**Hand-over note: visit to a maker of professional cleaning machines**

They sell from a catalogue, through dealers, to schools, care homes and small shops that can't find evening cleaners. They want a floor scrubber dryer that steers itself: it wets the floor, scrubs it and takes the dirty water up in one pass. It comes with a two-wheeled hand trolley, so that one caretaker can move it between buildings.

What they need:

- 200 a year. Works cost below 6,000 euros with the trolley, and no more than 60,000 euros for all tooling.
- Scrubbing width 400 mm, at least 1,000 m² an hour, and a dry floor behind it, also in turns.
- 28 litres of clean water. All of it must fit back in as dirty water.
- 24 V, 1.5 hours of work on a charge. They supply the charger, which stays on the wall.
- Robot no longer than 900 mm and no higher than 850 mm. Robot and trolley must each pass a doorway 900 mm wide.
- Robot and trolley together no more than 135 kg dry. One person gets the robot on and off without lifting it, and tips it with no more than 400 N at the grip, tanks drained.
- With full tanks it drives up 5 % ramps, and stays put on 15 % when the power is cut.
- It works while people are about. It must stop when anything touches its front, and must not drive over the edge of a stair.
- Wet floors, alkaline detergent, 5 to 40 °C.
- Operating controls must be standard 22 mm industrial units (IEC 60947-5-1), which the dealers stock.
- The caretaker changes brushes and empties the machine over a floor gully without tools.

Processes and suppliers are ours to choose.

# The design

Positions count from the floor under the drive axle.

## What the floor and the ramp ask for

1. **Masses and speed.** I budget 105 kg for the dry robot and 15 kg for the trolley. With 28 kg of water the robot weighs 133 kg. A 160 mm wheel at 100 rpm gives 0.84 m/s, so a 400 mm lane yields 0.84 × 0.4 × 3,600 = 1,200 m²/h. That leaves a sixth for overlap and turns.

2. **Pull.** A 5 % ramp takes 133 × 9.81 × 0.05 = 65 N, rolling at 2 % takes 26 N, and blades pressed with 60 N drag about 36 N. That makes 127 N, plus some brush drag.

## Turning on the spot in a corridor

3. **Drive wheels at mid-length, a castor at each end.** With drive wheels at the tail, a 900 mm robot would sweep a radius of about 800 mm. With the axle in the middle it sweeps about 410 mm. The front castor is sprung: the foot of a 5 % ramp lifts it by 288 × 0.05 = 14 mm, and it has 16 mm of travel, so the drive wheels stay loaded. The batteries (37 kg) stand just ahead of the axle and the water behind it.

4. **Wheel drives.** Each wheel has a 120 W worm gearmotor, 30:1, with 7.2 N m. Two pull 2 × 7.2 / 0.08 = 180 N. A wheel on the gearbox's own bearings would hang 104 mm from its middle, so a stainless shaft runs in two 6203 bearings in a separate housing. With half the full robot on one wheel, the outer bearing carries 652 × 60 / 22 = 1.8 kN. The worm does not lock itself, so each motor has a spring-applied brake: 0.4 × 30 = 12 N m a wheel, or 300 N. A 15 % slope needs 194 N.

## 400 mm of scrubbing ahead of the axle

5. **Two 204 mm disc brushes.** One 400 mm disc would reach back past the drive axle. Two discs, staggered by 70 mm, take 274 mm of length, and their paths overlap by 8 mm. They turn against each other, so their side forces largely cancel. With 160 N on the floor, each needs about 80 × 0.5 × 0.081 = 3.2 N m. The 150 W, 15:1 gearmotors give 5.

6. **The deck stays level.** A single hinged arm would tilt the discs onto one edge, so two acetal links form a parallelogram. The actuator's upper pin runs in slots with 16 mm of travel, so the lowered deck floats. Raising it takes about 200 N of the actuator's 500 N.

7. **Suction bar 500 mm wide.** It swings by 20 degrees each way on an upright pin, to trail the robot in turns, and rolls by 2 degrees. Two springs and its own weight press the blades down.

## Two tanks in the rear half

8. **The clean tank stands inside the recovery tank.** Side by side, 28 kg would move some 300 mm across the robot as it works, shifting about 140 N from one drive wheel to the other. Nested, the load stays central.

9. **The fan pulls up to 10 kPa.** On the front wall that is 10 kPa × 0.64 m × 0.35 m = 2.2 kN. Five upright ribs stiffen this wall, and three tunnels tie the clean tank's long walls together. When the clean tank is empty and the other full, it wants to float with about 290 N; foam pads under the top plate hold it down. How far the HDPE walls creep inward at 40 °C is to be worked out before their moulds are ordered.

## Large shells at 200 a year

10. **The tooling budget decides the shells.** Injection moulds for shells of this size would take all of it and more. Tanks, lid and head are therefore rotomoulded in HDPE, which alkali does not attack. That asks for even walls and large radii. The hood is thermoformed in 5 mm ABS, so its walls lean by 3 degrees. Mouths and holes are routed or drilled afterwards.

## People and stairs

11. **The whole hood is the bumper.** A strip at floor level would miss a table edge. The hood slides 10 mm on four sprung rods, each with a switch. Seven ultrasonic sensors slow the robot to 0.2 m/s within 0.5 m of an echo. At peak torque (350 N) it then stops in 0.2² / (2 × 2.6) = 8 mm.

12. **Stairs.** From full speed it stops in 0.84² / (2 × 2.6) = 136 mm. The drop sensors see the floor 172 mm ahead of the drive wheels and 200 mm ahead of the front castor.

## A trolley that needs no lifting

13. **The robot backs onto two forks.** Its centre of mass lies ahead of their tips. Forks that reach past it would have to be half as long again, so a tongue at the tail hooks under the trolley's axle instead. Taking the mass as far forward as the batteries, 450 mm from that axle, the forks carry 1,030 × 450 / 272 = 1,700 N and the tongue 670 N.

14. **Handle and axle.** The grip is 1.52 m from the axle, so tipping takes 1,030 × 0.45 / 1.52 = 305 N. A foot tread behind the axle helps. The 25 × 4 mm handle then sees 305 × 911 / 1,206 = 230 MPa where it leaves its socket, hence S355. The 20 mm axle sees 515 × 237 / 785 = 155 MPa before any bump, hence 42CrMo4, preheated for welding.

## Power, leads and hoses

15. **Two 12 V, 58 Ah gel batteries.** At about 550 W, 1.5 hours take 34 Ah. Leads of 6 mm² run through a 50 A breaker to the contactor. The stop button drops the contactor, which cuts the drives and closes the brakes. The control and power boards sit on a shelf above the batteries, inside the head. The fan's wet exhaust leaves through the floor, away from them.

## Making

- Chassis: S235 sheet, bar and tube, laser-cut, folded or sawn, welded, powder-coated.
- Trolley: sheet, bar and tube, welded, zinc-plated.
- Shafts, pins, housings: turned.
- Brush deck, squeegee bar, brush drivers and the other aluminium parts made for the underside: powder-coated, with bores, bearing seats and threads masked.
- Links, arm, bushes: acetal, which runs wet without grease.
- Hood blocks, hood pads, board mount and air duct: printed in PA12, without tools.
- Bought: gearmotors, actuators, fan, batteries, wheels, castors, brushes, valve, sensors and controls.

## Assembly and service

1. Weld and coat the chassis; fit castors and drop sensors.
2. Fit wheel drives, then the brush deck, built on the bench, then the squeegee.
3. Fit the closed tanks on their bearers.
4. Set in and clamp the batteries; fit the equipped shelf, head and panel.
5. Set on the lid; mount the hood; twist the brushes on.
6. Weld and plate the trolley; bolt on its handle and fit its wheels.

Brushes come off with a turn of 25 degrees. The squeegee bar hangs on two star knobs. With the hood and one shelf leg off and the clamp bar loosened, a battery slides out sideways. Fuses, control board and power board are behind a door in the head.

## Check against the brief

- **Cost and tooling:** not costed. Rotomoulded and thermoformed shells, laser-cut sheet and bought drives serve it. Both sums must be added up from suppliers' prices before release.
- **400 mm:** met, 2 × 98 + 204 = 400. **1,000 m²/h:** 1,200 in a straight lane; with turns, to be tested. Within 0.5 m of an echo it is missed: 0.2 × 0.4 × 3,600 = 288. The controller must tell what stands beside the lane from what stands in it.
- **Dry floor in turns:** to be tested; the bar overlaps the brushes by 50 mm a side. Missed on the spot: the left brush sweeps a radius of 241 + 102 = 343 mm, the bar at full swing only about 325. Before such a turn the controller must shut the water, raise the brushes and draw the bar over the wet strip.
- **28 L clean:** met, 28.8 L. The tunnels cost about a litre, and I keep them. With tops 20 mm lower, the clean tank would hold only a little over 27 L. The 20 mm add 8.9 dm² × 0.2 dm = 1.8 L, so that 27 + 1.8 − 28 = 0.8 L is left for walls that mould too thick.
- **Dirty water:** met, about 31 L up to the level probe.
- **24 V:** met. **1.5 h:** 34 of 58 Ah calculated; to be tested at 5 °C and with aged batteries, which yield less.
- **Size:** met. The robot is 793 mm long with its castor trailing (limit 900), 770 high (limit 850) and 720 wide; the trolley is 782 wide (doorway 900).
- **135 kg:** met on the budget, 120 kg.
- **Loading without lifting:** met while the batteries drive the robot; with flat ones, the brakes hold its wheels, and the trolley is pushed under it from behind. Where a wall leaves no room for that, it is missed until the brakes get a hand release that springs shut; how one person reaches and holds it for both wheels is to be worked out. **400 N at the grip:** 305 N calculated; to be tested once the centre of mass is known.
- **5 % ramp:** met on rated torque, 180 N. With bristles at 1.7 m/s, brush drag adds 160 × 0.5 × 0.84 / (2 × 1.7) = 20 N to the 127 N. **15 % hold:** met on brake torque, 300 N against 194 N. Tyre grip on a wet floor is to be tested for both.
- **Touch:** missed at full speed, where 136 mm of braking meet 10 mm of travel; to be tested at 0.2 m/s. At 0.2 m/s the 8 mm use up most of the hood's 10 mm, and a thing that the sensors miss at full speed is pushed along until the robot stands. The hood needs more travel, worked out from wet braking and the switches' delay, and so must stand farther ahead of brush skirts and tank, which begins 12 mm behind its edge. It also tops out at 704 mm, while controls and beacon stand up to 770 mm. A table board in between opens no switch, so the hood must get a bow that rises ahead of them. A safety laser scanner must slow the robot for what ultrasound misses; that strains the 6,000 euros. **Stairs:** missed on a wet floor and backwards. Going forward on a dry floor, 136 mm of braking fit into 172 mm. At half the grip it takes 2 × 136 = 272 mm, and every 0.1 s of delay adds 84 mm, so drop sensors of longer range must look beyond both together; how far is to be worked out from braking tests on a wet floor.
- **Detergent and temperature:** to be tested, above all on brush deck, squeegee bar and brush drivers. Alkali attacks bare aluminium, so they are powder-coated like the chassis. Gearboxes, actuators and drive wheels are bought with bare aluminium, and the test must show whether they need a coat too.
- **22 mm controls:** met, nine units in 22.5 mm holes. **Brushes without tools:** met. **Emptying without tools:** met. The drain hose of the dirty water stretches out and has a tap at its end. Through valve and nozzles alone, leftover clean water would leave only slowly, so the clean tank has a rubber plug low in its rear wall. Once the dirty water is out, the caretaker takes off the lid, reaches through the hatch and pulls the plug, and the clean water leaves by the same hose. Only the last 8.9 dm² × 0.09 dm = 0.8 L, below the plug's hole, still take the way through the nozzles.

The rear half senses neither touch nor a stair's edge when the robot backs up or swings its tail round on the spot. The controller must therefore let the tail back up or swing at 0.2 m/s at most. The robot must also get drop sensors that look past the tail and a soft contact edge; their places, clear of the trolley, are to be worked out.

Two weak spots stay open. Only a fuse guards a jammed brush, so the power board must also sense the motor's current and cut it. The trolley's leg parks it empty only. Loaded, it is held by hand or set upright; let go while tipped, it falls forward, so it needs a prop ahead of the axle.

## Not yet in the model

The changes still asked for above, to brakes, hood, scanner, drop sensors, tail, controller, power board and trolley, are not in the model below. All of them hold up its release, and those to the hood its mould as well.

design.py (build123d, millimetres) builds the pieces and their assembly, and ends with product, the parts list, where each made piece names the folder of its shop programs. Its other words: bodies: what moves as one, the first standing still; joins: how the copies of a body hold; joints: a tree, each at 0 in the pose drawn; stops: copies that meet at the end of a range; loops: pins that close a linkage; couples: gears, screws, belts and cables; springs: their two ends; cables: drawn only; order: each copy with the way it comes from, and how far; show: about six seconds of the product at work; stands: false if it is held, hung or bolted down; carries: the load of its use; yearly: how many are made in a year; spec: the ratings, loads, sizes and flows of such a product; drives: what moves each axis; tools: tool points with their payload; unit: two parts of one bought reducer or screw. Part 1 of 4:

FILE: design.py
"""The robot is drawn upright in a frame of its own: x to the rear, y to the right, z up, the origin on the floor under the beacon.
POSE tips it onto the trolley, which is drawn as it stands. Deck and squeegee are drawn lowered and placed raised."""

import functools
from math import asin, atan2, cos, degrees, dist, radians, sin, tan

from build123d import *


# ---------------------------------------------------------------- sizes
TILT = 35                                   # of the robot on its trolley
TROLLEY_X, TROLLEY_R = 372, 125             # the trolley's axle behind the drive axle; its wheels

# Hood: half a bell, longer than wide, whose top falls to the front for draft
HOOD_WALL, HOOD_LOW, HOOD_TOP = 5, 44, 704
HOOD_HALF, HOOD_LENGTH, HOOD_CENTRE = 360, 398, 14
HOOD_LEAN, HOOD_FALL, HOOD_SHOULDER = 3, 2.6, 185
HOOD_EDGE, HOOD_STEP, HOOD_CORNER = 0, (12, 194), 20     # beside the wheels the rear edge steps forward: by so much, below this height
BLISTER_BEARING, BLISTER_R, BLISTER_OUT, BLISTER_TOP = 64, 150, 7, 72    # low on the right side, which runs along the walls
RUB_SCREWS, RUB_Z = (-8, 0, 8), 60
HOOD_CUTOUT = 146
SONARS = [(0, 460), (31, 460), (-31, 460), (56.5, 460), (-56.5, 460), (31, 172), (-31, 172)]    # bearing, height
EYES = [(58, 419), (-58, 419), (58, 210), (-58, 210)]
MOUNT_BEARING, MOUNT_HEIGHTS, MOUNT_PITCH = 41, (214, 432), 14
MOUNT_CURVE, PAD_HALF, PAD_T, PAD_CONE = 358, 20, 9, 2.5     # the hood's radius at the mounts, and the pads behind it
ROD_Y, BLOCK_FACE, BUMP = 212, -228, 10     # the stroke is 18 at the hood's lower edge
POST_X, POST_T, POST_TIE = -193, 6, 393
POST_FOOT, SWITCH_RISE = POST_X - 31, 18
DROP_WINDOW = (32, 135)                     # diameter, height

# Tanks and lid
BODY_R, BODY_HALF, BODY_CORNER, BODY_FRONT = 375, 320, 208, 12
BODY_SHOULDER, BODY_TOP = 165, 685
TANK_PARTING = BODY_TOP - BODY_SHOULDER
TANK_FLOOR, TANK_TOP, TANK_WALL, TANK_EDGE = 222, 580, 5, 8
TANK_MOUTH, MOUTH_FRONT = 35, 34
TANK_RIBS, RIB_R, RIB_DEPTH = range(-220, 221, 110), 30, 16      # upright in the front wall
SUMP_FLOOR, SUMP_FRONT, SUMP_ANGLES = 174, 285, (-29, 18)
DRAIN_R, DRAIN_Z, DRAIN_D = 350, 198, 25
SEAL_T, PLATE_T, FOAM_T, PLATE_INSET = 5, 4, 3, 16      # the spacer heads of the rivet nuts set the seal's gap
PLATE_Z, NUT_FLANGE = TANK_TOP + SEAL_T, 1
THIN_FOAM, SEAL_FOAM, THICK_FOAM = 1.5, 8, 10            # free thicknesses; each is squeezed by about a third
FOAM_GAP = 7                                # for the tank pads, and the gaskets at filler and duct
LID_FLOOR, LID_WALL, LID_NOTCH = PLATE_Z + PLATE_T + FOAM_T, 4, 157
HATCH_X, HATCH = 265, (280, 95)
PLUG_DEPTH = 10
LIP_ROOT, LIP_LENGTH, LIP_T, LIP_RISE = (3, 7), 13, 1.2, 0.5     # the lid's gasket: its root, outward from the hatch's edge, and its lip
CLEAN_X, CLEAN_HALF, CLEAN_WALL = (38, 215), 275, 4
CLEAN_Z = (TANK_FLOOR + TANK_WALL + 2, PLATE_Z - FOAM_GAP)
TUNNELS, TUNNEL_D = (-135, 0, 135), (50, 44)             # they tie the clean tank's long walls together against the vacuum round it
TANK_PADS = (0, 200)
FILLER, FILLER_D = (126, -200), 96
CLEAN_DRAIN, CLEAN_DRAIN_D = (-85, 254), 24              # y and height in the clean tank's rear wall, where a hand through the hatch reaches it
OUTLET, LEVEL, STANDPIPE = (105, -200), (150, -200), (243, 0)
CONNECTOR_HOLE = 37                         # for M36
FLOAT, PROBE, LID_ENTRY = (HATCH_X, 85), (HATCH_X, -85), (205, 0)
PORT_Y, PORT_Z = 200, 629
PLATE_SCREWS = [(348, 0), *[(x, s * y) for x, y in ((295, 184), (192, 279), (90, 293), (26, 240), (26, 80)) for s in (1, -1)]]
TANK_INSERTS = [(x, s * 294) for s in (1, -1) for x in (30, 100)]
SUMP_INSERTS = [(325, 72), (325, -72)]

# Head and panel
PANEL_R, PANEL_Z, PANEL_RIM_H, PANEL_T = 125, 720, 18, 2
NECK_R, NECK_LOW, HEAD_WALL = 118, 610, 4
NECK_TOP, NECK_MOUTH = PANEL_Z - 2 * PANEL_T, 97
HEAD_X, HEAD_HALF, HEAD_TOP = (-190, 5), 110, 655
HEAD_MOUTH = (-173, -13, 89)
HEAD_SCREWS = [(x, s * 96) for x in (-150, -40) for s in (1, -1)]
HEAD_HOLES = [(-62, -1, 500), (-122, -1, 490), (-160, -1, 470), (-95, 1, 466), (-160, 1, 470), (-29, -1, 510)]    # x, side, height
HEAD_FRONT_HOLE = 610
DOOR, DOOR_Z, DOOR_LAP = (152, 130), 508, 20             # the opening in front of the boards
NECK_ENTRY = (48, 687)                      # bearing from the rear, height
CONTROL_R, CONTROL_STEP, CONTROL_HOLE = 80, 36, 22.5     # IEC 60947-5-1, 22 mm controls
PANEL_SCREW_R = 105

# Chassis
BASE_Z, BASE_T = 165, 4
BASE_TOP = BASE_Z + BASE_T
RIM_R, RIM_HALF, RIM_T, RIM_LOW = 355, 318, 3, 115
WHEEL_WAY = (61, 135, 162)                   # the notch in the rim that a wheel comes out by: half its width, foot, top
REST_X, REST_Y = (105, 215), (75, 105)
BASE_FRONT_R = 330
RAIL_Y, RAIL_X = 125, (-20, 320)
FORK_GUIDE, FORK_GUIDE_H = [(90, 134), (230, 134), (300, 160)], 18
CLEVIS, CLEVIS_T = 51, 4                    # inside width of cheeks, mast and deck angles
BEARER_X, BEARER_Y, BEARER_W = (4, 126), 312, 36
BEARER_STUD, BEARER_WINDOW = (sum(BEARER_X) / 2, 294), (28, 198)         # the window's width and top
SOCKET_X, SOCKET_Z = 103, 196
TONGUE_T, TONGUE_END = 6, 395
CASTOR, CASTOR_HOLES, CASTOR_TOP = (334, 0), (50, 60), RIM_LOW - TONGUE_T
CASTOR_SIZE = dict(head=44, trail=38, radius=37.5, width=24, height=109)
NOSE_CASTOR_SIZE = dict(head=32, trail=20, radius=25, width=18, height=70)
NOSE_CASTOR, NOSE_CASTOR_TOP = (-308, 44), NOSE_CASTOR_SIZE["height"]
NOSE_TRAVEL, CASTOR_POST_D = 16, 20         # it gives way to a sill or a 5 % ramp, so that the drive wheels keep their load
GUIDE_TUBE, GUIDE_Z, BUSH_FLANGE = (35, 25), (160, 275), 3   # the bore is reamed after welding
# From 0.84 m/s the robot stops in 140. The front drop sensor sees the floor 200 ahead of the nose castor, those at the sides 172 ahead of the wheels
DROP_SENSOR, DROP_HOLE = (-172, 272), 12.2
DROP_KNEE, DROP_LEAN, DROP_REACH = -300, 40, 35          # the front one's bracket
BATTERY, BATTERY_X, BATTERY_Y, BATTERY_PLAY = (140, 230, 210), -78, 129, 3       # the play is to each rail and stop
BATTERY_Z, POLE = BASE_TOP + 4, (43, 84)
BATTERY_TOP = BATTERY_Z + BATTERY[2]
RAIL_FRONT = BATTERY_X - BATTERY[0] / 2 - BATTERY_PLAY - 5
TIE_SLEEVE, TIE_ROD = (12, 8, 50), 290      # the sleeve brings the nut up behind the head's door
SHELF_Z, BRIDGE_T, BRIDGE_HALF, BRIDGE_X = 413, 3, 252, (-150, 2)
HEAD_FLOOR = SHELF_Z + 1                    # it stands on the flanges of its rivet nuts
CABLE_WAYS = [((BATTERY_X, 0), 132, 20, 0), ((-163, 0), 170, 18, 90)]     # place, length, width, angle
CLINCH = {4: (5.4, 7.9, 2), 5: (6.4, 8.7, 2), 6: (8.7, 11, 4)}            # hole, body and height of a clinch nut
LEG_MIDDLE = sum(BRIDGE_X) / 2
BRIDGE_SCREWS, SHELF_SCREWS = ([(LEG_MIDDLE + t * x, s * y) for s in (1, -1) for t in (1, -1)] for x, y in ((45, 272), (62, 237)))
VALVE, EXHAUST = (60, -95), (-278, 92)
WIRE_HOLES = [(240, 184.5), (240, -184.5), (-240, 160), (-240, -160), (140, 0)]
TAP_BEARING, TAP_R, TAP_D = 54, 348, 36
CLIP_SCREW, CLIP_T = (-32, -22), 0.8        # seen from the tap's middle: outward, and along it

# Wheel drives
WHEEL_R, WHEEL_Y, WHEEL_W = 80, 288, 40
CARRIER_Y, CARRIER_T = 216, 6
CARRIER_SCREWS = [(x, y) for x in (-35, 35) for y in (162, 188)]
GEARBOX_W, GEARBOX_PCD, WORM_OFFSET = 63, 65, 35
GEARBOX_Y = CARRIER_Y - GEARBOX_W / 2
HOUSING_Y = CARRIER_Y + CARRIER_T
WHEEL_RATIO, BRUSH_RATIO = 30, 15
MOTOR_END, BRAKE_END, ENCODER_END = 155, 185, 205        # from the output shaft
KEY_W, KEY_DEPTH = 5, 3                     # DIN 6885
GUARD_SCREWS = [(-68, 150), (68, 150)]

# Brush deck
DECK_X, BRUSH_STAGGER, BRUSH_Y, BRUSH_D = -185, 35, 98, 204
BRUSHES = [(DECK_X - BRUSH_STAGGER, -BRUSH_Y), (DECK_X + BRUSH_STAGGER, BRUSH_Y)]
DECK_R, DECK_Z, DECK_T, DECK_LIFT = 110, 50, 8, 25
DECK_TOP = DECK_Z + DECK_T
LINK_L, LINK_X, LINK_Z = 110, -30, (100, 138)
LINK_RISE = degrees(asin(DECK_LIFT / 2 / LINK_L))
LINK_END = LINK_X - LINK_L * cos(radians(LINK_RISE))
ANGLE_SCREWS = [(DECK_X + dx, s * 46) for s in (1, -1) for dx in (-25, 25)]
DECK_PIN_Z, ACTUATOR_L = 112, 160
DECK_STROKE, DECK_FLOAT = 35, 16            # the stroke runs on past the floor, so the deck can sink 10 and rise 6
MAST_PIN_Z = DECK_PIN_Z + DECK_LIFT + ACTUATOR_L
DECK_SPRINGS = [(-132, -115), (-238, 115)]
NOZZLES = [(-290, -59), (-226, 73)]
SKIRT_ARC, SKIRT_SCREWS = 250, (-116, -58, 0, 58, 116)
DRIVER_Z, DRIVER_PCD = 24, 70
BRUSH_BACK, LUG_L, BAYONET = (22, 31), 12, 25            # a brush hangs on three lugs, and comes off by a turn of 25 degrees

# Squeegee
BAR_HALF, BAR_Z = 250, (22, 42)
BAR_REAR, BAR_FRONT = (238, 450), (198, 650)             # x at the middle, radius
BLADE_T, BAND_T, BLADE_SCREW_Z = 3, 1, 32
CLAMPED, BAND_THREAD = 2.6, 10              # a blade or skirt under its band; the depth of the threads behind it
REAR_SCREWS, FRONT_SCREWS = (40, 125, 215), (30, 105, 185)
STUB_X, KNOB, ROLLER = 218, (213, 70), (161.5, 238)
ARM_PIVOT, HORN_PIN, ARM_T, ARM_RISE = (15, 62), (16, 135), 20, 7
SWING_X, SWING, BUFFER = 100, 20, (75, 27.7)
ARM_STROKE = 12                             # how far its actuator stands out when raised
SWING_FLOAT, ROLL = 0.5, 2                  # the carrier also rolls, to follow the floor
SQUEEGEE_SPRINGS = [(64, 50), (64, -50)]
SUPPORT, SUPPORT_Y, SUPPORT_SLOT = (160, 18), 47, 6      # the support wheels bear once the blades have laid over by 2, and are set in slots

# Electrics on the shelf
BOARD, BOARD_T, BOARD_X, BOARD_Y, BOARD_Z = (132, 74), 2, -84, 51, SHELF_Z + 10
BOARD_HOLES = [(x, y) for x in (-61, 61) for y in (-32, 32)]
POWER_PLUGS = {"left brush": (-42, -27), "right brush": (-22, -27), "fan": (-2, -27), "wheels": (18, -24), "minus": (36, -27), "plus": (32, 27), "charger": (50.5, -19),
               "battery": (55, 17), "control": (-60, 8)}
CONTROL_PLUGS = {"right drop": (-48, 31), "right bumper": (-36, 31), "probe": (-26, 31), "panel": (30, 29), "contactor": (60, 10), "squeegee": (42, -31), "power": (24, -31),
                 "wheels": (6, -31), "valve": (-6, -31), "level": (-16, -31), "deck": (-26, -31), "left bumper": (-36, -31), "left drop": (-48, -31), "hood": (-60, 0),
                 "front drop": (-60, 16), "inhibit": (60, -6)}
POWER_PEGS = [(POWER_PLUGS[name][0] + 3.2, POWER_PLUGS[name][1] + s * 6.2) for name in ("left brush", "right brush", "fan") for s in (1, -1)]
SENSOR_BOARD, SENSOR_Z = (96, 52), 345      # inside the hood's front
SENSOR_BOARD_HOLES = [(x, y) for x in (-43, 43) for y in (-21, 21)]
*SENSOR_PLUGS, LOOM_PLUG = [(6.5 * column, 14 * row) for column, row in ((1, 1), (3, 1), (-3, 1), (5, 1), (-5, 1), (1, -1), (-1, -1), (5, -1), (-5, -1), (3, -1), (-3, -1), (-1, 1))]
FAN, FAN_MOUNT_R, FAN_Z, FAN_H = (-88, 182), 54, SHELF_Z + 15, 125
FAN_FEET, FAN_HORN = (30, 150, 270), (-90, -45, 95)      # the mouth of its outlet, from the middle of its foot
FUSE, CONTACTOR, WHEEL_DRIVER = (-18, -180), (-62, -152), (-122, -172)
PLUS_HOLE = (-70, -213)

# Trolley, as it stands: the axle lies along y at x = 0
TRAY_T, TRAY_TOP, TRAY_HALF, TRAY_KNEES = 3, 143, 325, (165, 215)
AXLE_D, AXLE_HALF, TROLLEY_WHEEL_Y = 20, 375.5, 335
CROSS_X, CROSS_BOX, CROSS_HALF = 150, 30, 160
FORK_T = 8
HANDLE_FOOT, HANDLE_ANGLE = (165, 130), 39
SOCKET, SOCKET_L, HANDLE_BOLT = (33.7, 25.7), 480, 450   # 1 inch heavy pipe
HEEL, HEEL_HALF = 12, 20
HANDLE_TUBE, HANDLE_SPAN = (25, 17), (330, 1380)
GRIP_AT, GRIP_HALF = HANDLE_SPAN[1] + 11, 220
LEG_X, LEG_LOW = 460, 178
TAB_Y = (-238, -178)

POSE = Pos(0, 0, TROLLEY_R) * Rot(0, TILT, 0) * Pos(-TROLLEY_X, 0, -TROLLEY_R)
RAISE = Pos(ARM_PIVOT[0], 0, ARM_PIVOT[1]) * Rot(0, -ARM_RISE, 0) * Pos(-ARM_PIVOT[0], 0, -ARM_PIVOT[1])
HORN_RAISED = (RAISE * Pos(HORN_PIN[0], 0, HORN_PIN[1])).position
TAIL_PIN = (HORN_RAISED.X + ACTUATOR_L + ARM_STROKE, HORN_RAISED.Z)
CHEEK_PINS = [(LINK_X, LINK_Z[0]), (LINK_X, LINK_Z[1]), ARM_PIVOT, TAIL_PIN]
UP, DOWN, REAR, FRONT, RIGHT, LEFT = (0, 0, 1), (0, 0, -1), (1, 0, 0), (-1, 0, 0), (0, 1, 0), (0, -1, 0)
ON_FLOOR = (Align.CENTER, Align.CENTER, Align.MIN)
SIDES = (1, -1)                             # right, left
EDGE_BREAK = 0.3                            # brushed onto the cut edges of pieces that are too long to tumble


# ---------------------------------------------------------------- features
def spot(point, up=UP, x=None):
    """A place at a point, with its z axis along up."""
    up = Vector(up).normalized()
    x = Vector(x or (RIGHT if abs(up.X) > 0.9 else REAR))
    return Location(Plane(origin=point, x_dir=x - up * x.dot(up), z_dir=up))


def polar(radius, angle, centre=(0, 0)):
    return centre[0] + radius * cos(radians(angle)), centre[1] + radius * sin(radians(angle))


def square(pcd):
    return [polar(pcd / 2, a) for a in (45, 135, 225, 315)]


def rod(place, d, low, high, mode=Mode.ADD):
    """A cylinder along the z axis of a place."""
    add(place * Pos(0, 0, low) * Solid.make_cylinder(d / 2, high - low), mode=mode)


def block(x, y, z, mode=Mode.ADD):
    add(Pos(x[0], y[0], z[0]) * Solid.make_box(x[1] - x[0], y[1] - y[0], z[1] - z[0]), mode=mode)


def holes(places, d, depth, above=1):
    """Holes that go down the z axis of each place."""
    add([p * Pos(0, 0, -depth) * Solid.make_cylinder(d / 2, depth + above) for p in places], mode=Mode.SUBTRACT)


def blind_holes(places, d, depth):
    """Tapped holes, whose core runs on for three pitches and ends in the drill's point."""
    add([p * tap_shape(d, depth) for p in places], mode=Mode.SUBTRACT)


PITCH = {3: 0.5, 4: 0.7, 5: 0.8, 6: 1, 8: 1.25}


@functools.cache
def tap_shape(d, depth):
    core, end = (d - PITCH[d]) / 2, depth + 3 * PITCH[d]
    return turned([(0, 1), (d / 2, 1), (d / 2, -depth), (core, -depth), (core, -end), (0, -end - 0.6 * core)])


def at_z(points, z, up=UP):
    return [spot((x, y, z), up) for x, y in points]


def turned(profile):
    """A round piece from its half section (r, z)."""
    with BuildPart() as part:
        with BuildSketch(Plane.XZ):
            Polygon(*profile, align=None)
        revolve(axis=Axis.Z)
    return part.part


def ring(outside, bore, height):
    return turned([(bore / 2, 0), (outside / 2, 0), (outside / 2, height), (bore / 2, height)])


def strip(start, heading, moves, t):
    """The section of a bent strip. Its middle line runs straight (a length) or turns left (angle, radius)."""
    sides, p = ([], []), Vector(*start)
    across = lambda h: Vector(*polar(t / 2, h + 90))
    for move in moves:
        if isinstance(move, tuple):
            angle, r = move
            centre = p + Vector(*polar(r, heading + (90 if angle > 0 else -90)))
            stops = [(centre + (p - centre).rotate(Axis.Z, angle * f), heading + angle * f) for f in (0, 0.5, 1)]
        else:
            stops = [(p, heading), (p + Vector(*polar(move, heading)), heading)]
        for edges, s in zip(sides, SIDES):
            points = [q + across(h) * s for q, h in stops]
            edges.append(Edge.make_three_point_arc(*points) if len(points) == 3 else Edge.make_line(*points))
        p, heading = stops[-1]
    first = Vector(*start)
    ends = [Edge.make_line(sides[0][0] @ 0, first * 2 - sides[0][0] @ 0), Edge.make_line(p + across(heading), p - across(heading))]
    face = Face(Wire([*sides[0], *sides[1], *ends]))
    return face if face.normal_at().Z > 0 else -face


def folded(points, t, r):
    """The section of a sheet that is folded, with the inside radius r, at each point of its middle line."""
    ways = [degrees(atan2(b[1] - a[1], b[0] - a[0])) for a, b in zip(points, points[1:])]
    turns = [(b - a + 180) % 360 - 180 for a, b in zip(ways, ways[1:])]
    setback = [0, *[(r + t / 2) * tan(radians(abs(a) / 2)) for a in turns], 0]
    moves = []
    for k, (a, b) in enumerate(zip(points, points[1:])):
        moves += [dist(a, b) - setback[k] - setback[k + 1], *[(turn, r + t / 2) for turn in turns[k:k + 1]]]
    return strip(points[0], ways[0], moves, t)


def along_x(section, x):
    """Extrudes a section (y, z) from x[0] to x[1]."""
    extrude(Plane.YZ.offset(x[0]) * section, amount=x[1] - x[0], dir=REAR)


def along_y(section, y):
    """Extrudes a section (x, z) from y[0] to y[1]."""
    extrude(Plane.XZ.offset(-y[0]) * section, amount=y[1] - y[0], dir=RIGHT)


def along_z(section, z, mode=Mode.ADD):
    extrude(Plane.XY.offset(z[0]) * section, amount=z[1] - z[0], dir=UP, mode=mode)


def creases(part):
    """The edges at which two faces don't run into each other."""
    faces = {}
    for face in part.faces():
        for edge in face.edges():
            faces.setdefault(edge, []).append(face)
    return [e for e, f in faces.items() if len(f) == 2 and f[0].normal_at(e @ 0.5).get_angle(f[1].normal_at(e @ 0.5)) > 5]


def brushed(blank, t):
    """A piece of the thickness t with its cut edges broken."""
    with BuildPart() as part:
        add(blank)
        bores = [e for f in part.faces() for w in f.inner_wires() if w.length < 80 for e in w.edges()]
        chamfer([e for e in creases(part.part) if e not in bores and abs(e.length - t) > 0.001], EDGE_BREAK)
    return part.part


def keyseat(place, d, length):
    """A seat for a 5 mm key on the +x side of a shaft, about the place."""
    with BuildPart(mode=Mode.PRIVATE) as seat:
        with BuildSketch(Plane.YZ.offset(d / 2 - KEY_DEPTH)):
            SlotOverall(length, KEY_W, rotation=90)
        extrude(amount=KEY_W)
    add(place * seat.part, mode=Mode.SUBTRACT)


def keyed_bore(d, z):
    rod(Pos(), d, *z, Mode.SUBTRACT)
    block((0, d / 2 + 2.3), (-KEY_W / 2, KEY_W / 2), z, Mode.SUBTRACT)


# ---------------------------------------------------------------- hood
def hood_spot(bearing, z):
    """A place on the outside of the hood's wall, looking outward; the bearing counts from the front to the right."""
    def point(a, height):
        r = HOOD_HALF - (height - HOOD_LOW) * tan(radians(HOOD_LEAN))
        ahead = r * cos(radians(a)) * HOOD_LENGTH / HOOD_HALF
        return Vector(HOOD_CENTRE - ahead, r * sin(radians(a)), height - ahead * tan(radians(HOOD_FALL)))

    height = 2 * z - point(bearing, z).Z
    here, beside = point(bearing, height), point(bearing + 0.01, height) - point(bearing - 0.01, height)
    upward = point(bearing, height + 1) - here
    return spot(here, upward.cross(beside), upward.cross(beside).cross(upward))


BLISTER_SPOT = hood_spot(BLISTER_BEARING, RUB_Z)
BLISTER_WAY = degrees(atan2(BLISTER_SPOT.z_axis.direction.Y, BLISTER_SPOT.z_axis.direction.X))
BLISTER_AT = Pos(BLISTER_SPOT.position.X, BLISTER_SPOT.position.Y) * Rot(0, 0, BLISTER_WAY) * Pos(BLISTER_OUT - BLISTER_R, 0)


@functools.cache
def hood_body(inset, rear=HOOD_EDGE, low=HOOD_LOW):
    lean, half = tan(radians(HOOD_LEAN)), HOOD_HALF - inset
    with BuildSketch(Plane.YZ, mode=Mode.PRIVATE) as profile:
        Polygon((0, -60), (half + (HOOD_LOW + 60) * lean, -60), (half - (HOOD_TOP - inset - HOOD_LOW) * lean, HOOD_TOP - inset), (0, HOOD_TOP - inset), align=None)
        fillet(profile.vertices().group_by(Axis.Y)[-1].sort_by(Axis.X)[-1], HOOD_SHOULDER - inset)
    bell = Solid.revolve(profile.sketch.face().scale(1 / half, about=(0, 0, 0)), 180, Axis.Z)  # of radius 1
    length = HOOD_LENGTH - inset
    shape = bell.transform_geometry(Matrix([[length, 0, 0, HOOD_CENTRE], [0, half, 0, 0], [length * tan(radians(HOOD_FALL)), 0, half, 0], [0, 0, 0, 1]]))
    with BuildSketch(Plane.XZ, mode=Mode.PRIVATE) as swell:
        with Locations((0, BLISTER_TOP)):
            Rectangle(BLISTER_R - inset, BLISTER_TOP + 30, align=(Align.MIN, Align.MAX))
        with Locations((BLISTER_R - 40, BLISTER_TOP)):
            Circle(40 - inset)
    blister = BLISTER_AT * Rot(0, 0, -45) * Solid.revolve(swell.sketch.face(), 90, Axis.Z)
    return (shape + blister) & Pos(rear - 500, -500, low) * Solid.make_box(500, 1000, 800)


def hood_inside():
    return hood_body(HOOD_WALL, HOOD_EDGE + 8, HOOD_LOW - 4)


def hood_trim():
    """What is routed off each lower rear corner, seen from the side."""
    (step, top), low = HOOD_STEP, HOOD_LOW - 13
    edge, front = HOOD_EDGE - step, HOOD_EDGE - step - HOOD_CORNER - 13
    with BuildSketch() as sketch:
        Polygon((edge, top), (edge, HOOD_LOW), (front, HOOD_LOW), (front, low), (HOOD_EDGE + 7, low), (HOOD_EDGE + 7, top), align=None)
        for corner, r in (((edge, HOOD_LOW), HOOD_CORNER), ((edge, top), 6.5)):
            fillet(sketch.vertices().sort_by_distance((*corner, 0))[0], r)
    return sketch.sketch


MOUNTS = [(s, z) for z in MOUNT_HEIGHTS for s in SIDES]
MOUNT_SPOTS = [hood_spot(s * MOUNT_BEARING, z) for s, z in MOUNTS]
PAD_SCREWS = [Pos(0, 0, -MOUNT_CURVE) * Rot(0, a * degrees(MOUNT_PITCH / MOUNT_CURVE), 0) * Pos(0, b * MOUNT_PITCH, MOUNT_CURVE) for a in SIDES for b in SIDES]
PAD_BACK = Pos(0, 0, -HOOD_WALL - PAD_T)
RUB_PLACES = [BLISTER_AT * spot((*polar(BLISTER_R, a), RUB_Z), (*polar(1, a), 0)) for a in RUB_SCREWS]
HOOD_HOLES = {CONTROL_HOLE: [hood_spot(*s) for s in SONARS], 8.2: [hood_spot(*e) for e in EYES], DROP_WINDOW[0]: [hood_spot(0, DROP_WINDOW[1])],
              5.5: MOUNT_SPOTS, 3.2: [m * p for m in MOUNT_SPOTS for p in PAD_SCREWS], 4.5: RUB_PLACES}
SENSOR_BOARD_AT = hood_spot(0, SENSOR_Z) * Pos(0, 0, -19) * Rot(180, 0, 0)


def make_hood():
    with BuildPart() as part:
        add(hood_body(0))
        add(hood_inside(), mode=Mode.SUBTRACT)
        rod(Pos(), 2 * HOOD_CUTOUT, HOOD_TOP - 60, HOOD_TOP + 10, Mode.SUBTRACT)
        extrude(Plane.XZ * hood_trim(), amount=HOOD_HALF + 10, both=True, mode=Mode.SUBTRACT)
        for d, places in HOOD_HOLES.items():
            holes(places, d, HOOD_WALL + 3, 2)
    return part.part


def make_rub_strip():  # backs the blister, and shows under its edge
    return curved_strip(BLISTER_R - HOOD_WALL - BAND_T, BAND_T, 32, (HOOD_LOW - 2, BLISTER_TOP - 2), RUB_SCREWS, RUB_Z)


def pad_cone():
    return turned([(0, 0), (11, 0), (6, PAD_CONE), (0, PAD_CONE)])


def make_hood_pad():  # stays on the hood, whose outside is z = 0; its seat finds the block's cone
    r = MOUNT_CURVE - 15
    with BuildPart() as part:
        block((-PAD_HALF, PAD_HALF), (-PAD_HALF, PAD_HALF), (PAD_BACK.position.Z, 0))
        rod(spot((0, 0, -HOOD_WALL - r), RIGHT), 2 * r, -2 * PAD_HALF, 2 * PAD_HALF, Mode.INTERSECT)
        add(PAD_BACK * pad_cone(), mode=Mode.SUBTRACT)
        holes([Pos()], 5.5, 20)
        holes(PAD_SCREWS, 2.3, 20)
    return part.part


def hood_block(side):  # joins the two rods of one side; the hood comes off it by two screws
    with BuildPart() as part:
        block((BLOCK_FACE - 14, BLOCK_FACE - 2), (side * ROD_Y - 7, side * ROD_Y + 7), MOUNT_HEIGHTS)
        for z in MOUNT_HEIGHTS:
            seat = hood_spot(side * MOUNT_BEARING, z) * PAD_BACK
            with BuildPart(mode=Mode.PRIVATE) as arm:
                rod(spot((BLOCK_FACE, side * ROD_Y, z), FRONT), 19, 0, 70)
                rod(seat, 28, -15, 1)
                split(bisect_by=Plane(seat), keep=Keep.BOTTOM)
            add([arm.part, seat * pad_cone()])
            holes([seat * Pos(0, 0, PAD_CONE)], 6, 12)
            holes([spot((BLOCK_FACE, side * ROD_Y, z), REAR)], 7, 12)
    return part.part


def make_right_block():
    return hood_block(1)


def make_left_block():
    return hood_block(-1)


def make_board_mount():  # glued into the hood
    with BuildPart() as part:
        with BuildSketch(Plane(SENSOR_BOARD_AT).offset(-5)):
            RectangleRounded(*SENSOR_BOARD, 3)
            RectangleRounded(SENSOR_BOARD[0] - 22, SENSOR_BOARD[1] - 14, 5, mode=Mode.SUBTRACT)
        extrude(amount=-12)
        add(hood_inside(), mode=Mode.INTERSECT)
        for p in SENSOR_BOARD_HOLES:
            rod(SENSOR_BOARD_AT * Pos(*p), 8, -5, 0)
        holes([SENSOR_BOARD_AT * Pos(*p) for p in SENSOR_BOARD_HOLES], 2.3, 9)
    return part.part


ROD_STOP = 51
HOOD_ROD = [(0, -9), (2.4, -9), (3, -8.4), (3, -2), (2.3, -2), (2.3, 0), (6, 0), (6, 15.5), (5.5, 16),
            (4, 16), (4, ROD_STOP - 0.5), (3.5, ROD_STOP), (3, ROD_STOP), (3, ROD_STOP + 10.4), (2.4, ROD_STOP + 11), (0, ROD_STOP + 11)]
ROD_BUSH = [(4.3, 0), (11, 0), (11, 3), (8, 3), (8, 9.2), (7.6, 9.2), (7.6, 10.5), (8, 10.5), (8, 24.4), (7.4, 25), (6, 25), (6, 3), (4.3, 3)]     # groove for DIN 471 16
BUSH_HOLE = 16.5
HOOD_SPRING = dict(wire=1.2, outer=15, active_coils=8, free_length=48, fitted_length=26)


def make_hood_rod():  # its collar ends the bumper's travel; set in its block with thread locker
    return turned(HOOD_ROD)


def make_rod_bush():  # it bears on 3 mm only, so its rod can swivel by 5 degrees, and the hood rocks without binding
    return turned(ROD_BUSH)


def spring_tube(spring):
    return ring(spring["outer"], spring["outer"] - 2 * spring["wire"], spring["fitted_length"])


def make_hood_spring():
    return spring_tube(HOOD_SPRING)


def make_stop_disc():  # holds the bumper switch shut while the hood stands out
    with BuildPart() as part:
        with BuildSketch():
            Circle(17)
            Circle(3.2, mode=Mode.SUBTRACT)
        extrude(amount=2)
    return part.part


POST_DRILLED = {BUSH_HOLE: [spot((POST_X, 0, z), REAR) for z in MOUNT_HEIGHTS], 3.4: [spot((POST_X, y, z + SWITCH_RISE), REAR) for y in (-6, 6) for z in MOUNT_HEIGHTS]}


def make_hood_post():
    t, top = POST_T, MOUNT_HEIGHTS[1] + SWITCH_RISE + 10
    with BuildPart() as part:
        along_y(folded([(POST_FOOT - 11, BASE_TOP + t / 2), (POST_X - t / 2, BASE_TOP + t / 2), (POST_X - t / 2, top)], t, 8), (-20, 20))
        for d, places in POST_DRILLED.items():
            holes(places, d, t)
        holes([spot((POST_X, 0, POST_TIE), REAR)], 6.6, t)
        holes(at_z([(POST_FOOT, 0)], BASE_TOP + t), 6.6, t)
    return part.part


# ---------------------------------------------------------------- tanks, lid, head and panel
def body_plan(inset, front, corner=0):
    """The body seen from above: a circle with a flat on each side."""
    with BuildSketch() as plan:
        Circle(BODY_R - inset)
        Rectangle(3 * BODY_R, 2 * (BODY_HALF - inset), mode=Mode.INTERSECT)
        fillet(plan.vertices(), BODY_CORNER - inset)
        split(bisect_by=Plane.YZ.offset(front))
        if corner:
            fillet(plan.vertices().group_by(Axis.X)[0], corner)
    return plan.sketch


@functools.cache
def rear_body(inset=0):
    """The skin of the rear half, from which tank and lid are cut."""
    with BuildPart() as part:
        along_z(body_plan(inset, -100), (TANK_FLOOR, BODY_TOP - inset))
        fillet([e for e in part.edges().group_by(Axis.Z)[-1] if e.center().X > -99], BODY_SHOULDER - inset)
        split(bisect_by=Plane.YZ.offset(BODY_FRONT + inset))
    return part.part


@functools.cache
def tank_body():
    with BuildPart() as part:
        add(rear_body())
        split(bisect_by=Plane.XY.offset(TANK_TOP), keep=Keep.BOTTOM)
        with BuildSketch(Plane.XY.offset(SUMP_FLOOR)):
            Circle(BODY_R)
            Polygon((0, 0), *[polar(2 * BODY_R, a) for a in SUMP_ANGLES], align=None, mode=Mode.INTERSECT)
            split(bisect_by=Plane.YZ.offset(SUMP_FRONT))
        extrude(amount=TANK_FLOOR - SUMP_FLOOR)
        with BuildPart(mode=Mode.PRIVATE) as rib:  # against the vacuum; it ends under the mould's parting
            rod(Pos(), 2 * RIB_R, SUMP_FLOOR, TANK_PARTING)
            fillet(rib.edges().group_by(Axis.Z)[-1], RIB_R - 5)
        add([Pos(BODY_FRONT + RIB_DEPTH - RIB_R, y) * rib.part for y in TANK_RIBS], mode=Mode.SUBTRACT)
        fillet(creases(part.part), TANK_EDGE)
    return part.part


DRAIN = spot((*polar(DRAIN_R, SUMP_ANGLES[1]), DRAIN_Z), (*polar(1, SUMP_ANGLES[1] + 90), 0), (*polar(1, SUMP_ANGLES[1]), 0))
TANK_HOLES = [(at_z(TANK_INSERTS, TANK_FLOOR, DOWN) + at_z(SUMP_INSERTS, SUMP_FLOOR, DOWN), 9), (at_z([STANDPIPE], TANK_FLOOR, DOWN), CONNECTOR_HOLE),
              (at_z([OUTLET, LEVEL], TANK_FLOOR, DOWN), CONTROL_HOLE), ([DRAIN], DRAIN_D), (at_z(PLATE_SCREWS, TANK_TOP), 6)]


def make_recovery_tank():
    with BuildPart() as part:
        add(tank_body())
        offset(amount=-TANK_WALL, mode=Mode.SUBTRACT)
        along_z(body_plan(TANK_MOUTH, MOUTH_FRONT, 20), (TANK_TOP - TANK_WALL - 2, TANK_TOP + 1), Mode.SUBTRACT)
        for places, d in TANK_HOLES:
            holes(places, d, TANK_WALL + 1)
    return part.part


def clean_body(inset=0):
    with BuildPart() as part:
        with BuildSketch(Plane.XY.offset(CLEAN_Z[0] + inset)):
            with Locations((sum(CLEAN_X) / 2, 0)):
                RectangleRounded(CLEAN_X[1] - CLEAN_X[0] - 2 * inset, 2 * (CLEAN_HALF - inset), 60 - inset)
        extrude(amount=CLEAN_Z[1] - CLEAN_Z[0] - 2 * inset)
        half, (mouth, waist) = (CLEAN_X[1] - CLEAN_X[0]) / 2 + 1, (d / 2 + inset for d in TUNNEL_D)
        tunnel = turned([(0, -half), (mouth, -half), (waist, 0), (mouth, half), (0, half)])
        add([spot((sum(CLEAN_X) / 2, y, sum(CLEAN_Z) / 2), REAR) * tunnel for y in TUNNELS], mode=Mode.SUBTRACT)
        fillet(creases(part.part), 10 - inset)
    return part.part


CLEAN_DRAIN_AT = spot((CLEAN_X[1], *CLEAN_DRAIN), REAR)


def make_clean_tank():
    with BuildPart() as part:
        add(clean_body())
        add(clean_body(CLEAN_WALL), mode=Mode.SUBTRACT)
        holes(at_z([FILLER], CLEAN_Z[1]), FILLER_D, CLEAN_WALL + 1)
        holes(at_z([OUTLET, LEVEL], CLEAN_Z[0], DOWN), CONTROL_HOLE, CLEAN_WALL + 1)
        holes([CLEAN_DRAIN_AT], CLEAN_DRAIN_D, CLEAN_WALL + 1)
    return part.part


def make_floor_gasket():  # between the floors of the two tanks, which the nuts of outlet and level switch draw onto it
    with BuildPart() as part:
        with BuildSketch():
            with Locations((sum(CLEAN_X) / 2, 0)):
                RectangleRounded(CLEAN_X[1] - CLEAN_X[0] - 20, 2 * CLEAN_HALF - 20, 50)
            with Locations(OUTLET, LEVEL):
                Circle(CONTROL_HOLE / 2, mode=Mode.SUBTRACT)
        extrude(amount=2)
    return part.part


def hatch(grow=0):
    with BuildSketch() as sketch:
        with Locations((HATCH_X, 0)):
            SlotOverall(HATCH[0] + 2 * grow, HATCH[1] + 2 * grow, rotation=90)
    return sketch.sketch


def make_top_seal():
    with BuildPart() as part:
        with BuildSketch():
            add(body_plan(PLATE_INSET + 1, BODY_FRONT + 6, 8))
            add(body_plan(TANK_MOUTH, MOUTH_FRONT, 20), mode=Mode.SUBTRACT)
            with Locations(*PLATE_SCREWS):
                Circle(4.2, mode=Mode.SUBTRACT)
        extrude(amount=SEAL_FOAM)
    return part.part


def top_plate_blank():
    with BuildPart() as part:
        with BuildSketch():
            add(body_plan(PLATE_INSET - 2, BODY_FRONT + 1, 8))
            add(hatch(), mode=Mode.SUBTRACT)
            with Locations(FILLER):
                Circle(FILLER_D / 2, mode=Mode.SUBTRACT)
            with Locations(*PLATE_SCREWS):
                Circle(2.5, mode=Mode.SUBTRACT)
        extrude(amount=PLATE_T)
    return part.part


def make_top_plate():
    return brushed(top_plate_blank(), PLATE_T)


def make_filler_gasket():
    return ring(FILLER_D + 26, FILLER_D + 2, THICK_FOAM)


def make_tank_pad():  # with the filler's gasket, these hold the empty clean tank down against 290 N of lift
    with BuildPart() as part:
        with BuildSketch():
            RectangleRounded(150, 25, 5)
        extrude(amount=THICK_FOAM)
    return part.part


def make_lid_gasket():  # the lid lies on its root; the outside air presses its lip against the lid's floor, which the vacuum draws up
    inner, outer = LIP_ROOT
    tip, under = outer + LIP_LENGTH, FOAM_T - LIP_T
    with BuildPart() as part:
        with BuildSketch(Plane.XZ.shift_origin((HATCH_X + HATCH[1] / 2, 0, 0))) as section:
            Polygon((inner, 0), (outer, 0), (outer, under), (tip, under + LIP_RISE), (tip, FOAM_T + LIP_RISE), (outer, FOAM_T), (inner, FOAM_T), align=None)
            fillet(section.vertices().sort_by_distance((outer, under, 0))[0], 1)
        sweep(path=hatch().wire())
    return part.part


@functools.cache
def lid_body(inset=0):
    floor = LID_FLOOR + inset
    with BuildPart() as part:
        add(rear_body(inset))
        split(bisect_by=Plane.XY.offset(floor))
        rod(Pos(), 2 * (LID_NOTCH + inset), LID_FLOOR - 1, BODY_TOP + 1, Mode.SUBTRACT)
        fillet(creases(part.part), 6 - inset)
        along_z(hatch(-1 - inset), (floor - PLUG_DEPTH, floor))  # the plug that finds the hatch
        fillet(part.edges().group_by(Axis.Z)[0], 6 - inset)
        fillet(creases(part.part), 3 + inset)
    return part.part


FLOAT_SCREWS = [polar(33, a, FLOAT) for a in (90, 210, 330)]
LID_HOLES = [([spot((BODY_FRONT, PORT_Y, PORT_Z), FRONT), *at_z([FLOAT], LID_FLOOR - PLUG_DEPTH, DOWN)], 32), (at_z(FLOAT_SCREWS, LID_FLOOR - PLUG_DEPTH, DOWN), 6),
             (at_z([PROBE], LID_FLOOR - PLUG_DEPTH, DOWN) + at_z([LID_ENTRY], BODY_TOP), 12)]


def make_lid():  # hollow: it leads the air from the float to the fan
    with BuildPart() as part:
        add(lid_body())
        add(lid_body(LID_WALL), mode=Mode.SUBTRACT)
        for places, d in LID_HOLES:
            holes(places, d, LID_WALL + 1)
    return part.part


def make_cage_gasket():
    with BuildPart() as part:
        with BuildSketch():
            with Locations(FLOAT):
                Circle(40)
                Circle(16, mode=Mode.SUBTRACT)
            sheet_holes(FLOAT_SCREWS, 8.4)
        extrude(amount=THIN_FOAM)
    return part.part


STANDPIPE_SIZE, SUMP_SPACER = (32, 28, 312), (20, 6.6, SUMP_FLOOR - BASE_TOP - 1)


def make_standpipe():
    return ring(*STANDPIPE_SIZE)


def make_sump_spacer():
    return ring(*SUMP_SPACER)


@functools.cache
def head_body():
    with BuildPart() as neck:
        rod(Pos(), 2 * NECK_R, NECK_LOW, NECK_TOP)
        fillet(creases(neck.part), 6)
    with BuildPart() as part:
        block(HEAD_X, (-HEAD_HALF, HEAD_HALF), (HEAD_FLOOR, HEAD_TOP))
        fillet(part.edges(), 8)
        add(neck.part)
    return part.part


PANEL_SCREWS = [polar(PANEL_SCREW_R, a) for a in (60, 180, 300)]
NECK_PORT = spot((*polar(NECK_R, NECK_ENTRY[0]), NECK_ENTRY[1]), (*polar(1, NECK_ENTRY[0]), 0))
HEAD_PORTS = [spot((x, s * HEAD_HALF, z), (0, s, 0)) for x, s, z in HEAD_HOLES] + [spot((HEAD_X[0], 0, HEAD_FRONT_HOLE), FRONT)]
DOOR_AT = spot((HEAD_X[0], 0, DOOR_Z), FRONT)
DOOR_SCREWS = [(a * (DOOR[0] + DOOR_LAP) / 2, b * (DOOR[1] / 2 - 5)) for a in SIDES for b in SIDES]
HEAD_NUTS = at_z(HEAD_SCREWS, HEAD_FLOOR, DOWN) + at_z(PANEL_SCREWS, NECK_TOP) + [DOOR_AT * Pos(*p) for p in DOOR_SCREWS]
HEAD_DRILLED = [(HEAD_PORTS, 18), ([NECK_PORT], 12), (HEAD_NUTS, 6)]


def door_opening():
    with BuildSketch() as sketch:
        RectangleRounded(*DOOR, 10)
    return sketch.sketch


def make_head_door():  # fuses, plugs and both boards are reached through it; the gap behind it lets their heat out
    with BuildPart() as part:
        with BuildSketch():
            RectangleRounded(DOOR[0] + 2 * DOOR_LAP, DOOR[1] + DOOR_LAP, 8)
            sheet_holes(DOOR_SCREWS, 5)
        extrude(amount=3)
    return part.part


def head_mouth():
    with BuildSketch() as sketch:
        with Locations(((HEAD_MOUTH[0] + HEAD_MOUTH[1]) / 2, 0)):
            RectangleRounded(HEAD_MOUTH[1] - HEAD_MOUTH[0], 2 * HEAD_MOUTH[2], 5)
    return sketch.sketch


def make_head():  # carries the panel, and keeps splashes off the boards
    with BuildPart() as part:
        add(head_body())
        offset(amount=-HEAD_WALL, mode=Mode.SUBTRACT)
        holes([Pos(0, 0, NECK_TOP)], 2 * NECK_MOUTH, HEAD_WALL + 1)
        along_z(head_mouth(), (HEAD_FLOOR - 1, HEAD_FLOOR + HEAD_WALL + 1), Mode.SUBTRACT)
        extrude(DOOR_AT * door_opening(), amount=HEAD_WALL + 1, dir=REAR, mode=Mode.SUBTRACT)
        for places, d in HEAD_DRILLED:
            holes(places, d, HEAD_WALL + 1)
    return part.part


def rim_cup(inset, depth=PANEL_RIM_H):
    lean = tan(radians(3))
    with BuildPart() as part:
        with BuildSketch(Plane.XZ) as profile:
            Polygon((0, -depth), (PANEL_R - inset + depth * lean, -depth), (PANEL_R - inset + inset * lean, -inset), (0, -inset), align=None)
            fillet(profile.vertices().group_by(Axis.Y)[-1].sort_by(Axis.X)[-1], 4.5 - inset)
        revolve(axis=Axis.Z)
    return part.part


def make_panel_rim():
    with BuildPart() as part:
        add(rim_cup(0))
        add(rim_cup(PANEL_T), mode=Mode.SUBTRACT)
        holes([Pos()], 2 * NECK_MOUTH, PANEL_T + 1)
        holes(at_z(PANEL_SCREWS, 0), 9, PANEL_T + 1)
    return part.part


CONTROLS = {k: polar(CONTROL_R, k * CONTROL_STEP) for k in range(-4, 5)}


def make_panel_face():
    with BuildPart() as part:
        with BuildSketch():
            Circle(PANEL_R - 5)
            with Locations((0, 0), *CONTROLS.values()):
                Circle(CONTROL_HOLE / 2, mode=Mode.SUBTRACT)
            with Locations(*PANEL_SCREWS):
                Circle(2.25, mode=Mode.SUBTRACT)
        extrude(amount=PANEL_T)
    return part.part


DUCT_SCREWS = [polar(30, a) for a in (100, 190, 280)]


def make_air_duct():  # from the lid's port to the top of the fan, which is its origin
    rise, reach, aside = PORT_Z - FAN_Z - FAN_H, BODY_FRONT - FOAM_GAP - FAN[0], PORT_Y - FAN[1]
    with BuildLine() as line:
        FilletPolyline((0, 0, 0), (0, 0, rise), (reach + 2, aside * (reach + 2) / reach, rise), radius=40)
    with BuildPart() as part:
        with BuildSketch():
            Circle(19)
        sweep(path=line.line)
        rod(Pos(), 72, 0, 4)
        rod(spot((reach, aside, rise), REAR), 56, -5, 8)
        with BuildSketch():
            Circle(16)
        sweep(path=line.line, mode=Mode.SUBTRACT)
        split(bisect_by=Plane.YZ.offset(reach), keep=Keep.BOTTOM)
        holes([spot((reach, aside, rise), REAR)], 33, 2)
        add([spot((reach, aside, rise), REAR) * Pos(x - 1, -18, -5) * Solid.make_box(2, 36, 3) for x in (-6, 6)])  # a grille before the fan
        holes(at_z(DUCT_SCREWS, 4), 4.5, 4)
    return part.part


def make_duct_gasket():
    return ring(54, 33, THICK_FOAM)


# ---------------------------------------------------------------- chassis
def sheet_holes(points, d):
    with Locations(*points):
        Circle(d / 2, mode=Mode.SUBTRACT)


def mirrored(points):
    return [(x, s * y) for s in SIDES for x, y in points]


POST_SCREWS = mirrored([(POST_FOOT, ROD_Y)])
VALVE_SCREWS = [(VALVE[0] + dx, VALVE[1]) for dx in (-26, 26)]
BASE_NUTS = BRIDGE_SCREWS + POST_SCREWS
TAP_FOOT = Rot(0, 0, TAP_BEARING) * Pos(TAP_R, 0)
CLIP = tuple((TAP_FOOT * Pos(*CLIP_SCREW)).position)[:2]
BASE_THREADS = {4: VALVE_SCREWS + DECK_SPRINGS + SQUEEGEE_SPRINGS + [CLIP], 8: mirrored([BEARER_STUD])}


def make_base_plate():
    with BuildPart() as part:
        with BuildSketch() as plan:
            Circle(RIM_R - RIM_T)
            split(bisect_by=Plane.YZ)
            Circle(BASE_FRONT_R)
            Rectangle(3 * RIM_R, 2 * (RIM_HALF - RIM_T), mode=Mode.INTERSECT)
            fillet([v for v in plan.vertices() if v.X > 100 and abs(v.Y) > 300], 56)
            for points, r in ((mirrored([DROP_SENSOR]), 16), ([NOSE_CASTOR], 30)):  # ears
                with Locations(*points):
                    Circle(r)
            sheet_holes([(p.position.X, p.position.Y) for p in HOOD_HOLES[CONTROL_HOLE][-2:]], 130)
            sheet_holes([(DECK_X, 0)], 44)
            sheet_holes([(STANDPIPE[0] - 8, 0)], 64)
            sheet_holes(mirrored([DROP_SENSOR]), DROP_HOLE)
            sheet_holes(WIRE_HOLES + NOZZLES, 18)
            sheet_holes([NOSE_CASTOR], GUIDE_TUBE[0] + 0.4)
            sheet_holes([EXHAUST], CONNECTOR_HOLE)
            sheet_holes(mirrored(CARRIER_SCREWS) + SUMP_INSERTS + [(BATTERY_X, 0)], 6.6)
            sheet_holes(BASE_NUTS, CLINCH[6][0])
            for d, points in BASE_THREADS.items():
                sheet_holes(points, d)
        extrude(amount=BASE_T)
    return part.part


def rim_blank():
    r, arc, flat, front = RIM_R - RIM_T / 2, 60, 6, -80
    corner = (RIM_HALF - RIM_T / 2 - r * sin(radians(arc)) - flat * cos(radians(arc))) / (1 - sin(radians(arc)))
    side = r * cos(radians(arc)) - flat * sin(radians(arc)) - corner * cos(radians(arc)) - front
    with BuildPart() as part:
        along_z(strip((front, RIM_T / 2 - RIM_HALF), 0, [side, (90 - arc, corner), flat, (2 * arc, r), flat, (90 - arc, corner), side], RIM_T), (RIM_LOW, BASE_TOP))
        with BuildSketch(Plane.XZ):  # over the wheels
            half, foot, top = WHEEL_WAY
            Polygon((front - 1, RIM_LOW - 1), (88, RIM_LOW - 1), (76, foot), (half, foot), (half, top), (-half, top), (-half, foot), (front - 1, foot), align=None)
        extrude(amount=RIM_R, both=True, mode=Mode.SUBTRACT)
        holes([spot((x, s * RIM_HALF, z), (0, s, 0)) for x, z in GUARD_SCREWS for s in SIDES], 4.5, RIM_T)
    return part.part

def make_rim():
    return brushed(rim_blank(), RIM_T)


def make_rim_filler():  # on the wheel guard, flush in the rim's notch
    half, foot, top = WHEEL_WAY
    with BuildPart() as part:
        with BuildSketch():
            with Locations((0, (foot + top - 1) / 2)):
                RectangleRounded(2 * half - 1, top - foot - 1, 1)
        extrude(amount=RIM_T)
    return part.part


def make_tank_rest():  # carries the tank's floor between the bearers
    t, half = BRIDGE_T, (REST_X[1] - REST_X[0]) / 2
    with BuildPart() as part:
        along_x(folded([(REST_Y[0], BASE_TOP), (REST_Y[0], TANK_FLOOR - t / 2), (REST_Y[1], TANK_FLOOR - t / 2)], t, 3), (-half, half))
    return part.part


RAIL_SECTION = dict(type="box", w=25, h=BASE_Z - RIM_LOW, wall=2, r=3)


def box_tube(section):
    with BuildSketch() as sketch:
        RectangleRounded(section["w"], section["h"], section["r"])
        RectangleRounded(section["w"] - 2 * section["wall"], section["h"] - 2 * section["wall"], max(section["r"] - section["wall"], 0.1), mode=Mode.SUBTRACT)
    return sketch.sketch


def make_rail():  # stands on the trolley's fork
    with BuildPart() as part:
        along_x(box_tube(RAIL_SECTION), RAIL_X)
    return part.part


def make_fork_guide():  # under the rail: it leads the trolley's fork in, and keeps the robot from sliding off sideways
    with BuildPart() as part:
        along_z(folded(FORK_GUIDE, CLEVIS_T, 5), (-FORK_GUIDE_H / 2, FORK_GUIDE_H / 2))
    return part.part


FRONT_DROP = Pos(DROP_KNEE, 0, BASE_TOP + BRIDGE_T / 2) * Rot(0, DROP_LEAN, 0) * spot((-DROP_REACH, 0, -BRIDGE_T / 2), DOWN)


def make_sensor_bracket():  # aims the front drop sensor through the hood's window
    knee = (DROP_KNEE, BASE_TOP + BRIDGE_T / 2)
    with BuildPart() as part:
        along_y(folded([(knee[0] + 25, knee[1]), knee, polar(DROP_REACH + 13, 180 - DROP_LEAN, knee)], BRIDGE_T, 3), (-14, 14))
        holes([FRONT_DROP], DROP_HOLE, BRIDGE_T)
    return part.part


def make_cheek():
    with BuildPart() as part:
        with BuildSketch() as outline:
            Polygon((-44, BASE_Z), (-44, 86), (0, 48), (30, 48), (34, 118), (TAIL_PIN[0] + 13, 118), (TAIL_PIN[0] + 13, BASE_Z), align=None)
            fillet(outline.vertices().filter_by(lambda v: v.Y < BASE_Z - 1), 8)
            sheet_holes(CHEEK_PINS, 8.4)
            sheet_holes([(HORN_RAISED.X, HORN_RAISED.Z)], 18)  # the way in for the horn's pin
        extrude(amount=CLEVIS_T)
    return part.part


def make_mast():  # the deck's actuator hangs in its slots, which let the deck float
    y, web = (CLEVIS + CLEVIS_T) / 2, DECK_X - 28
    with BuildPart() as part:
        along_z(folded([(DECK_X + 13, -y), (web, -y), (web, y), (DECK_X + 13, y)], CLEVIS_T, 5), (BASE_TOP, MAST_PIN_Z + DECK_FLOAT + 14))
        with BuildSketch(Plane.XZ):
            with Locations((DECK_X, MAST_PIN_Z + DECK_FLOAT / 2)):
                SlotOverall(DECK_FLOAT + PIN_D + 0.05, 8.4, rotation=90)
        extrude(amount=CLEVIS, both=True, mode=Mode.SUBTRACT)
    return part.part


CASTOR_SCREWS = [(CASTOR[0] + a * CASTOR_HOLES[0] / 2, b * CASTOR_HOLES[1] / 2) for a in SIDES for b in SIDES]


def make_castor_bracket():  # its tongue goes under the trolley's axle
    t, y, low = TONGUE_T, 53, RIM_LOW - TONGUE_T
    with BuildPart() as part:
        along_x(folded([(-y, BASE_Z), (-y, low + t / 2), (y, low + t / 2), (y, BASE_Z)], t, 8), (278, 340))
        with BuildSketch(Plane.XY.offset(low)) as tongue:
            Polygon((340, -38), (360, -38), (TONGUE_END, -22), (TONGUE_END, 22), (360, 38), (340, 38), align=None)
            fillet(tongue.vertices().group_by(Axis.X)[-1], 10)
        extrude(amount=t)
        holes(at_z(CASTOR_SCREWS, RIM_LOW), 6, t)
    return part.part


def make_battery_rail():
    with BuildPart() as part:
        block((-2.5, 2.5), (-240, 240), (0, 12))
    return part.part


def make_battery_stop():
    with BuildPart() as part:
        block((-2.5, 2.5), (-20, 20), (0, 12))
    return part.part


def bearer(sockets):  # the window shows the stud that holds it
    t, middle = BRIDGE_T, BEARER_STUD[0]
    low, high, web = BASE_TOP + t / 2, TANK_FLOOR - NUT_FLANGE - t / 2, BEARER_Y - t / 2
    with BuildPart() as part:
        along_x(folded([(BEARER_Y - BEARER_W, low), (web, low), (web, high), (BEARER_Y - BEARER_W, high)], t, 3), (BEARER_X[0] - middle, BEARER_X[1] - middle))
        block((-BEARER_WINDOW[0] / 2, BEARER_WINDOW[0] / 2), (BEARER_Y - 7, BEARER_Y), (BASE_TOP, BEARER_WINDOW[1]), Mode.SUBTRACT)
        holes([Pos(0, BEARER_STUD[1], BASE_TOP + t)], 9, t)
        holes(at_z([(x - middle, y) for x, y in TANK_INSERTS[:2]], high + t / 2), 6.6, t)
        for x in sockets:
            holes([spot((middle - x, BEARER_Y, SOCKET_Z), RIGHT)], CONTROL_HOLE, t)
    return part.part


def make_bearer():
    return bearer([])


def make_socket_bearer():  # on the left; it carries the charge socket
    return bearer([SOCKET_X])


CASTOR_POST_L, BUSH_BORE = GUIDE_Z[1] + BUSH_FLANGE - NOSE_CASTOR_TOP, 20.5
SLEEVE_L = GUIDE_Z[0] - BUSH_FLANGE - NOSE_TRAVEL - NOSE_CASTOR_TOP
BUSH_SEAT = (GUIDE_TUBE[1] + 0.1) / 2
GUIDE_BUSH = [(BUSH_BORE / 2, 0), (19, 0), (19, BUSH_FLANGE), (BUSH_SEAT, BUSH_FLANGE), (BUSH_SEAT, 22), (BUSH_SEAT - 0.5, 23), (BUSH_BORE / 2, 23)]
CASTOR_SLEEVE = [(BUSH_BORE / 2, 0), (19, 0), (19, BUSH_FLANGE), (14, BUSH_FLANGE), (14, SLEEVE_L - 1), (13, SLEEVE_L), (BUSH_BORE / 2, SLEEVE_L)]
# 160 N at rest, which is more than the dry robot puts on its nose, and 240 N at the end of its travel
CASTOR_SPRING = dict(wire=3.5, outer=36, active_coils=8, free_length=118, fitted_length=SLEEVE_L + NOSE_TRAVEL - BUSH_FLANGE)


def make_castor_post():  # slides in the guide tube; the castor's stud is set in it with thread locker
    with BuildPart() as part:
        rod(Pos(), CASTOR_POST_D, 0, CASTOR_POST_L)
        blind_holes([spot((0, 0, 0), DOWN), spot((0, 0, CASTOR_POST_L))], 8, 16)
    return part.part


def make_guide_tube():
    return ring(*GUIDE_TUBE, GUIDE_Z[1] - GUIDE_Z[0])


def make_guide_bush():
    return turned(GUIDE_BUSH)


def make_castor_sleeve():  # seats the spring, and ends the travel
    return turned(CASTOR_SLEEVE)


def make_castor_spring():
    return spring_tube(CASTOR_SPRING)


def make_castor_rib():  # takes a blow on the castor from the guide tube back to the battery rail
    front = NOSE_CASTOR[0] + GUIDE_TUBE[0] / 2
    with BuildPart() as part:
        with BuildSketch():
            Polygon((front, BASE_TOP), (RAIL_FRONT, BASE_TOP), (RAIL_FRONT, BASE_TOP + 12), (RAIL_FRONT - 14, BASE_TOP + 12), (front + 10, GUIDE_Z[1] - 20), (front, GUIDE_Z[1] - 20), align=None)
        extrude(amount=CLEVIS_T)
    return part.part


def make_battery_mat():
    with BuildPart() as part:
        with BuildSketch():
            with Locations((BATTERY_X, BATTERY_Y)):
                RectangleRounded(*BATTERY[:2], 5)
            sheet_holes([*CARRIER_SCREWS[:2], (DECK_SPRINGS[0][0], -DECK_SPRINGS[0][1])], 14)
        extrude(amount=BATTERY_Z - BASE_TOP)
    return part.part
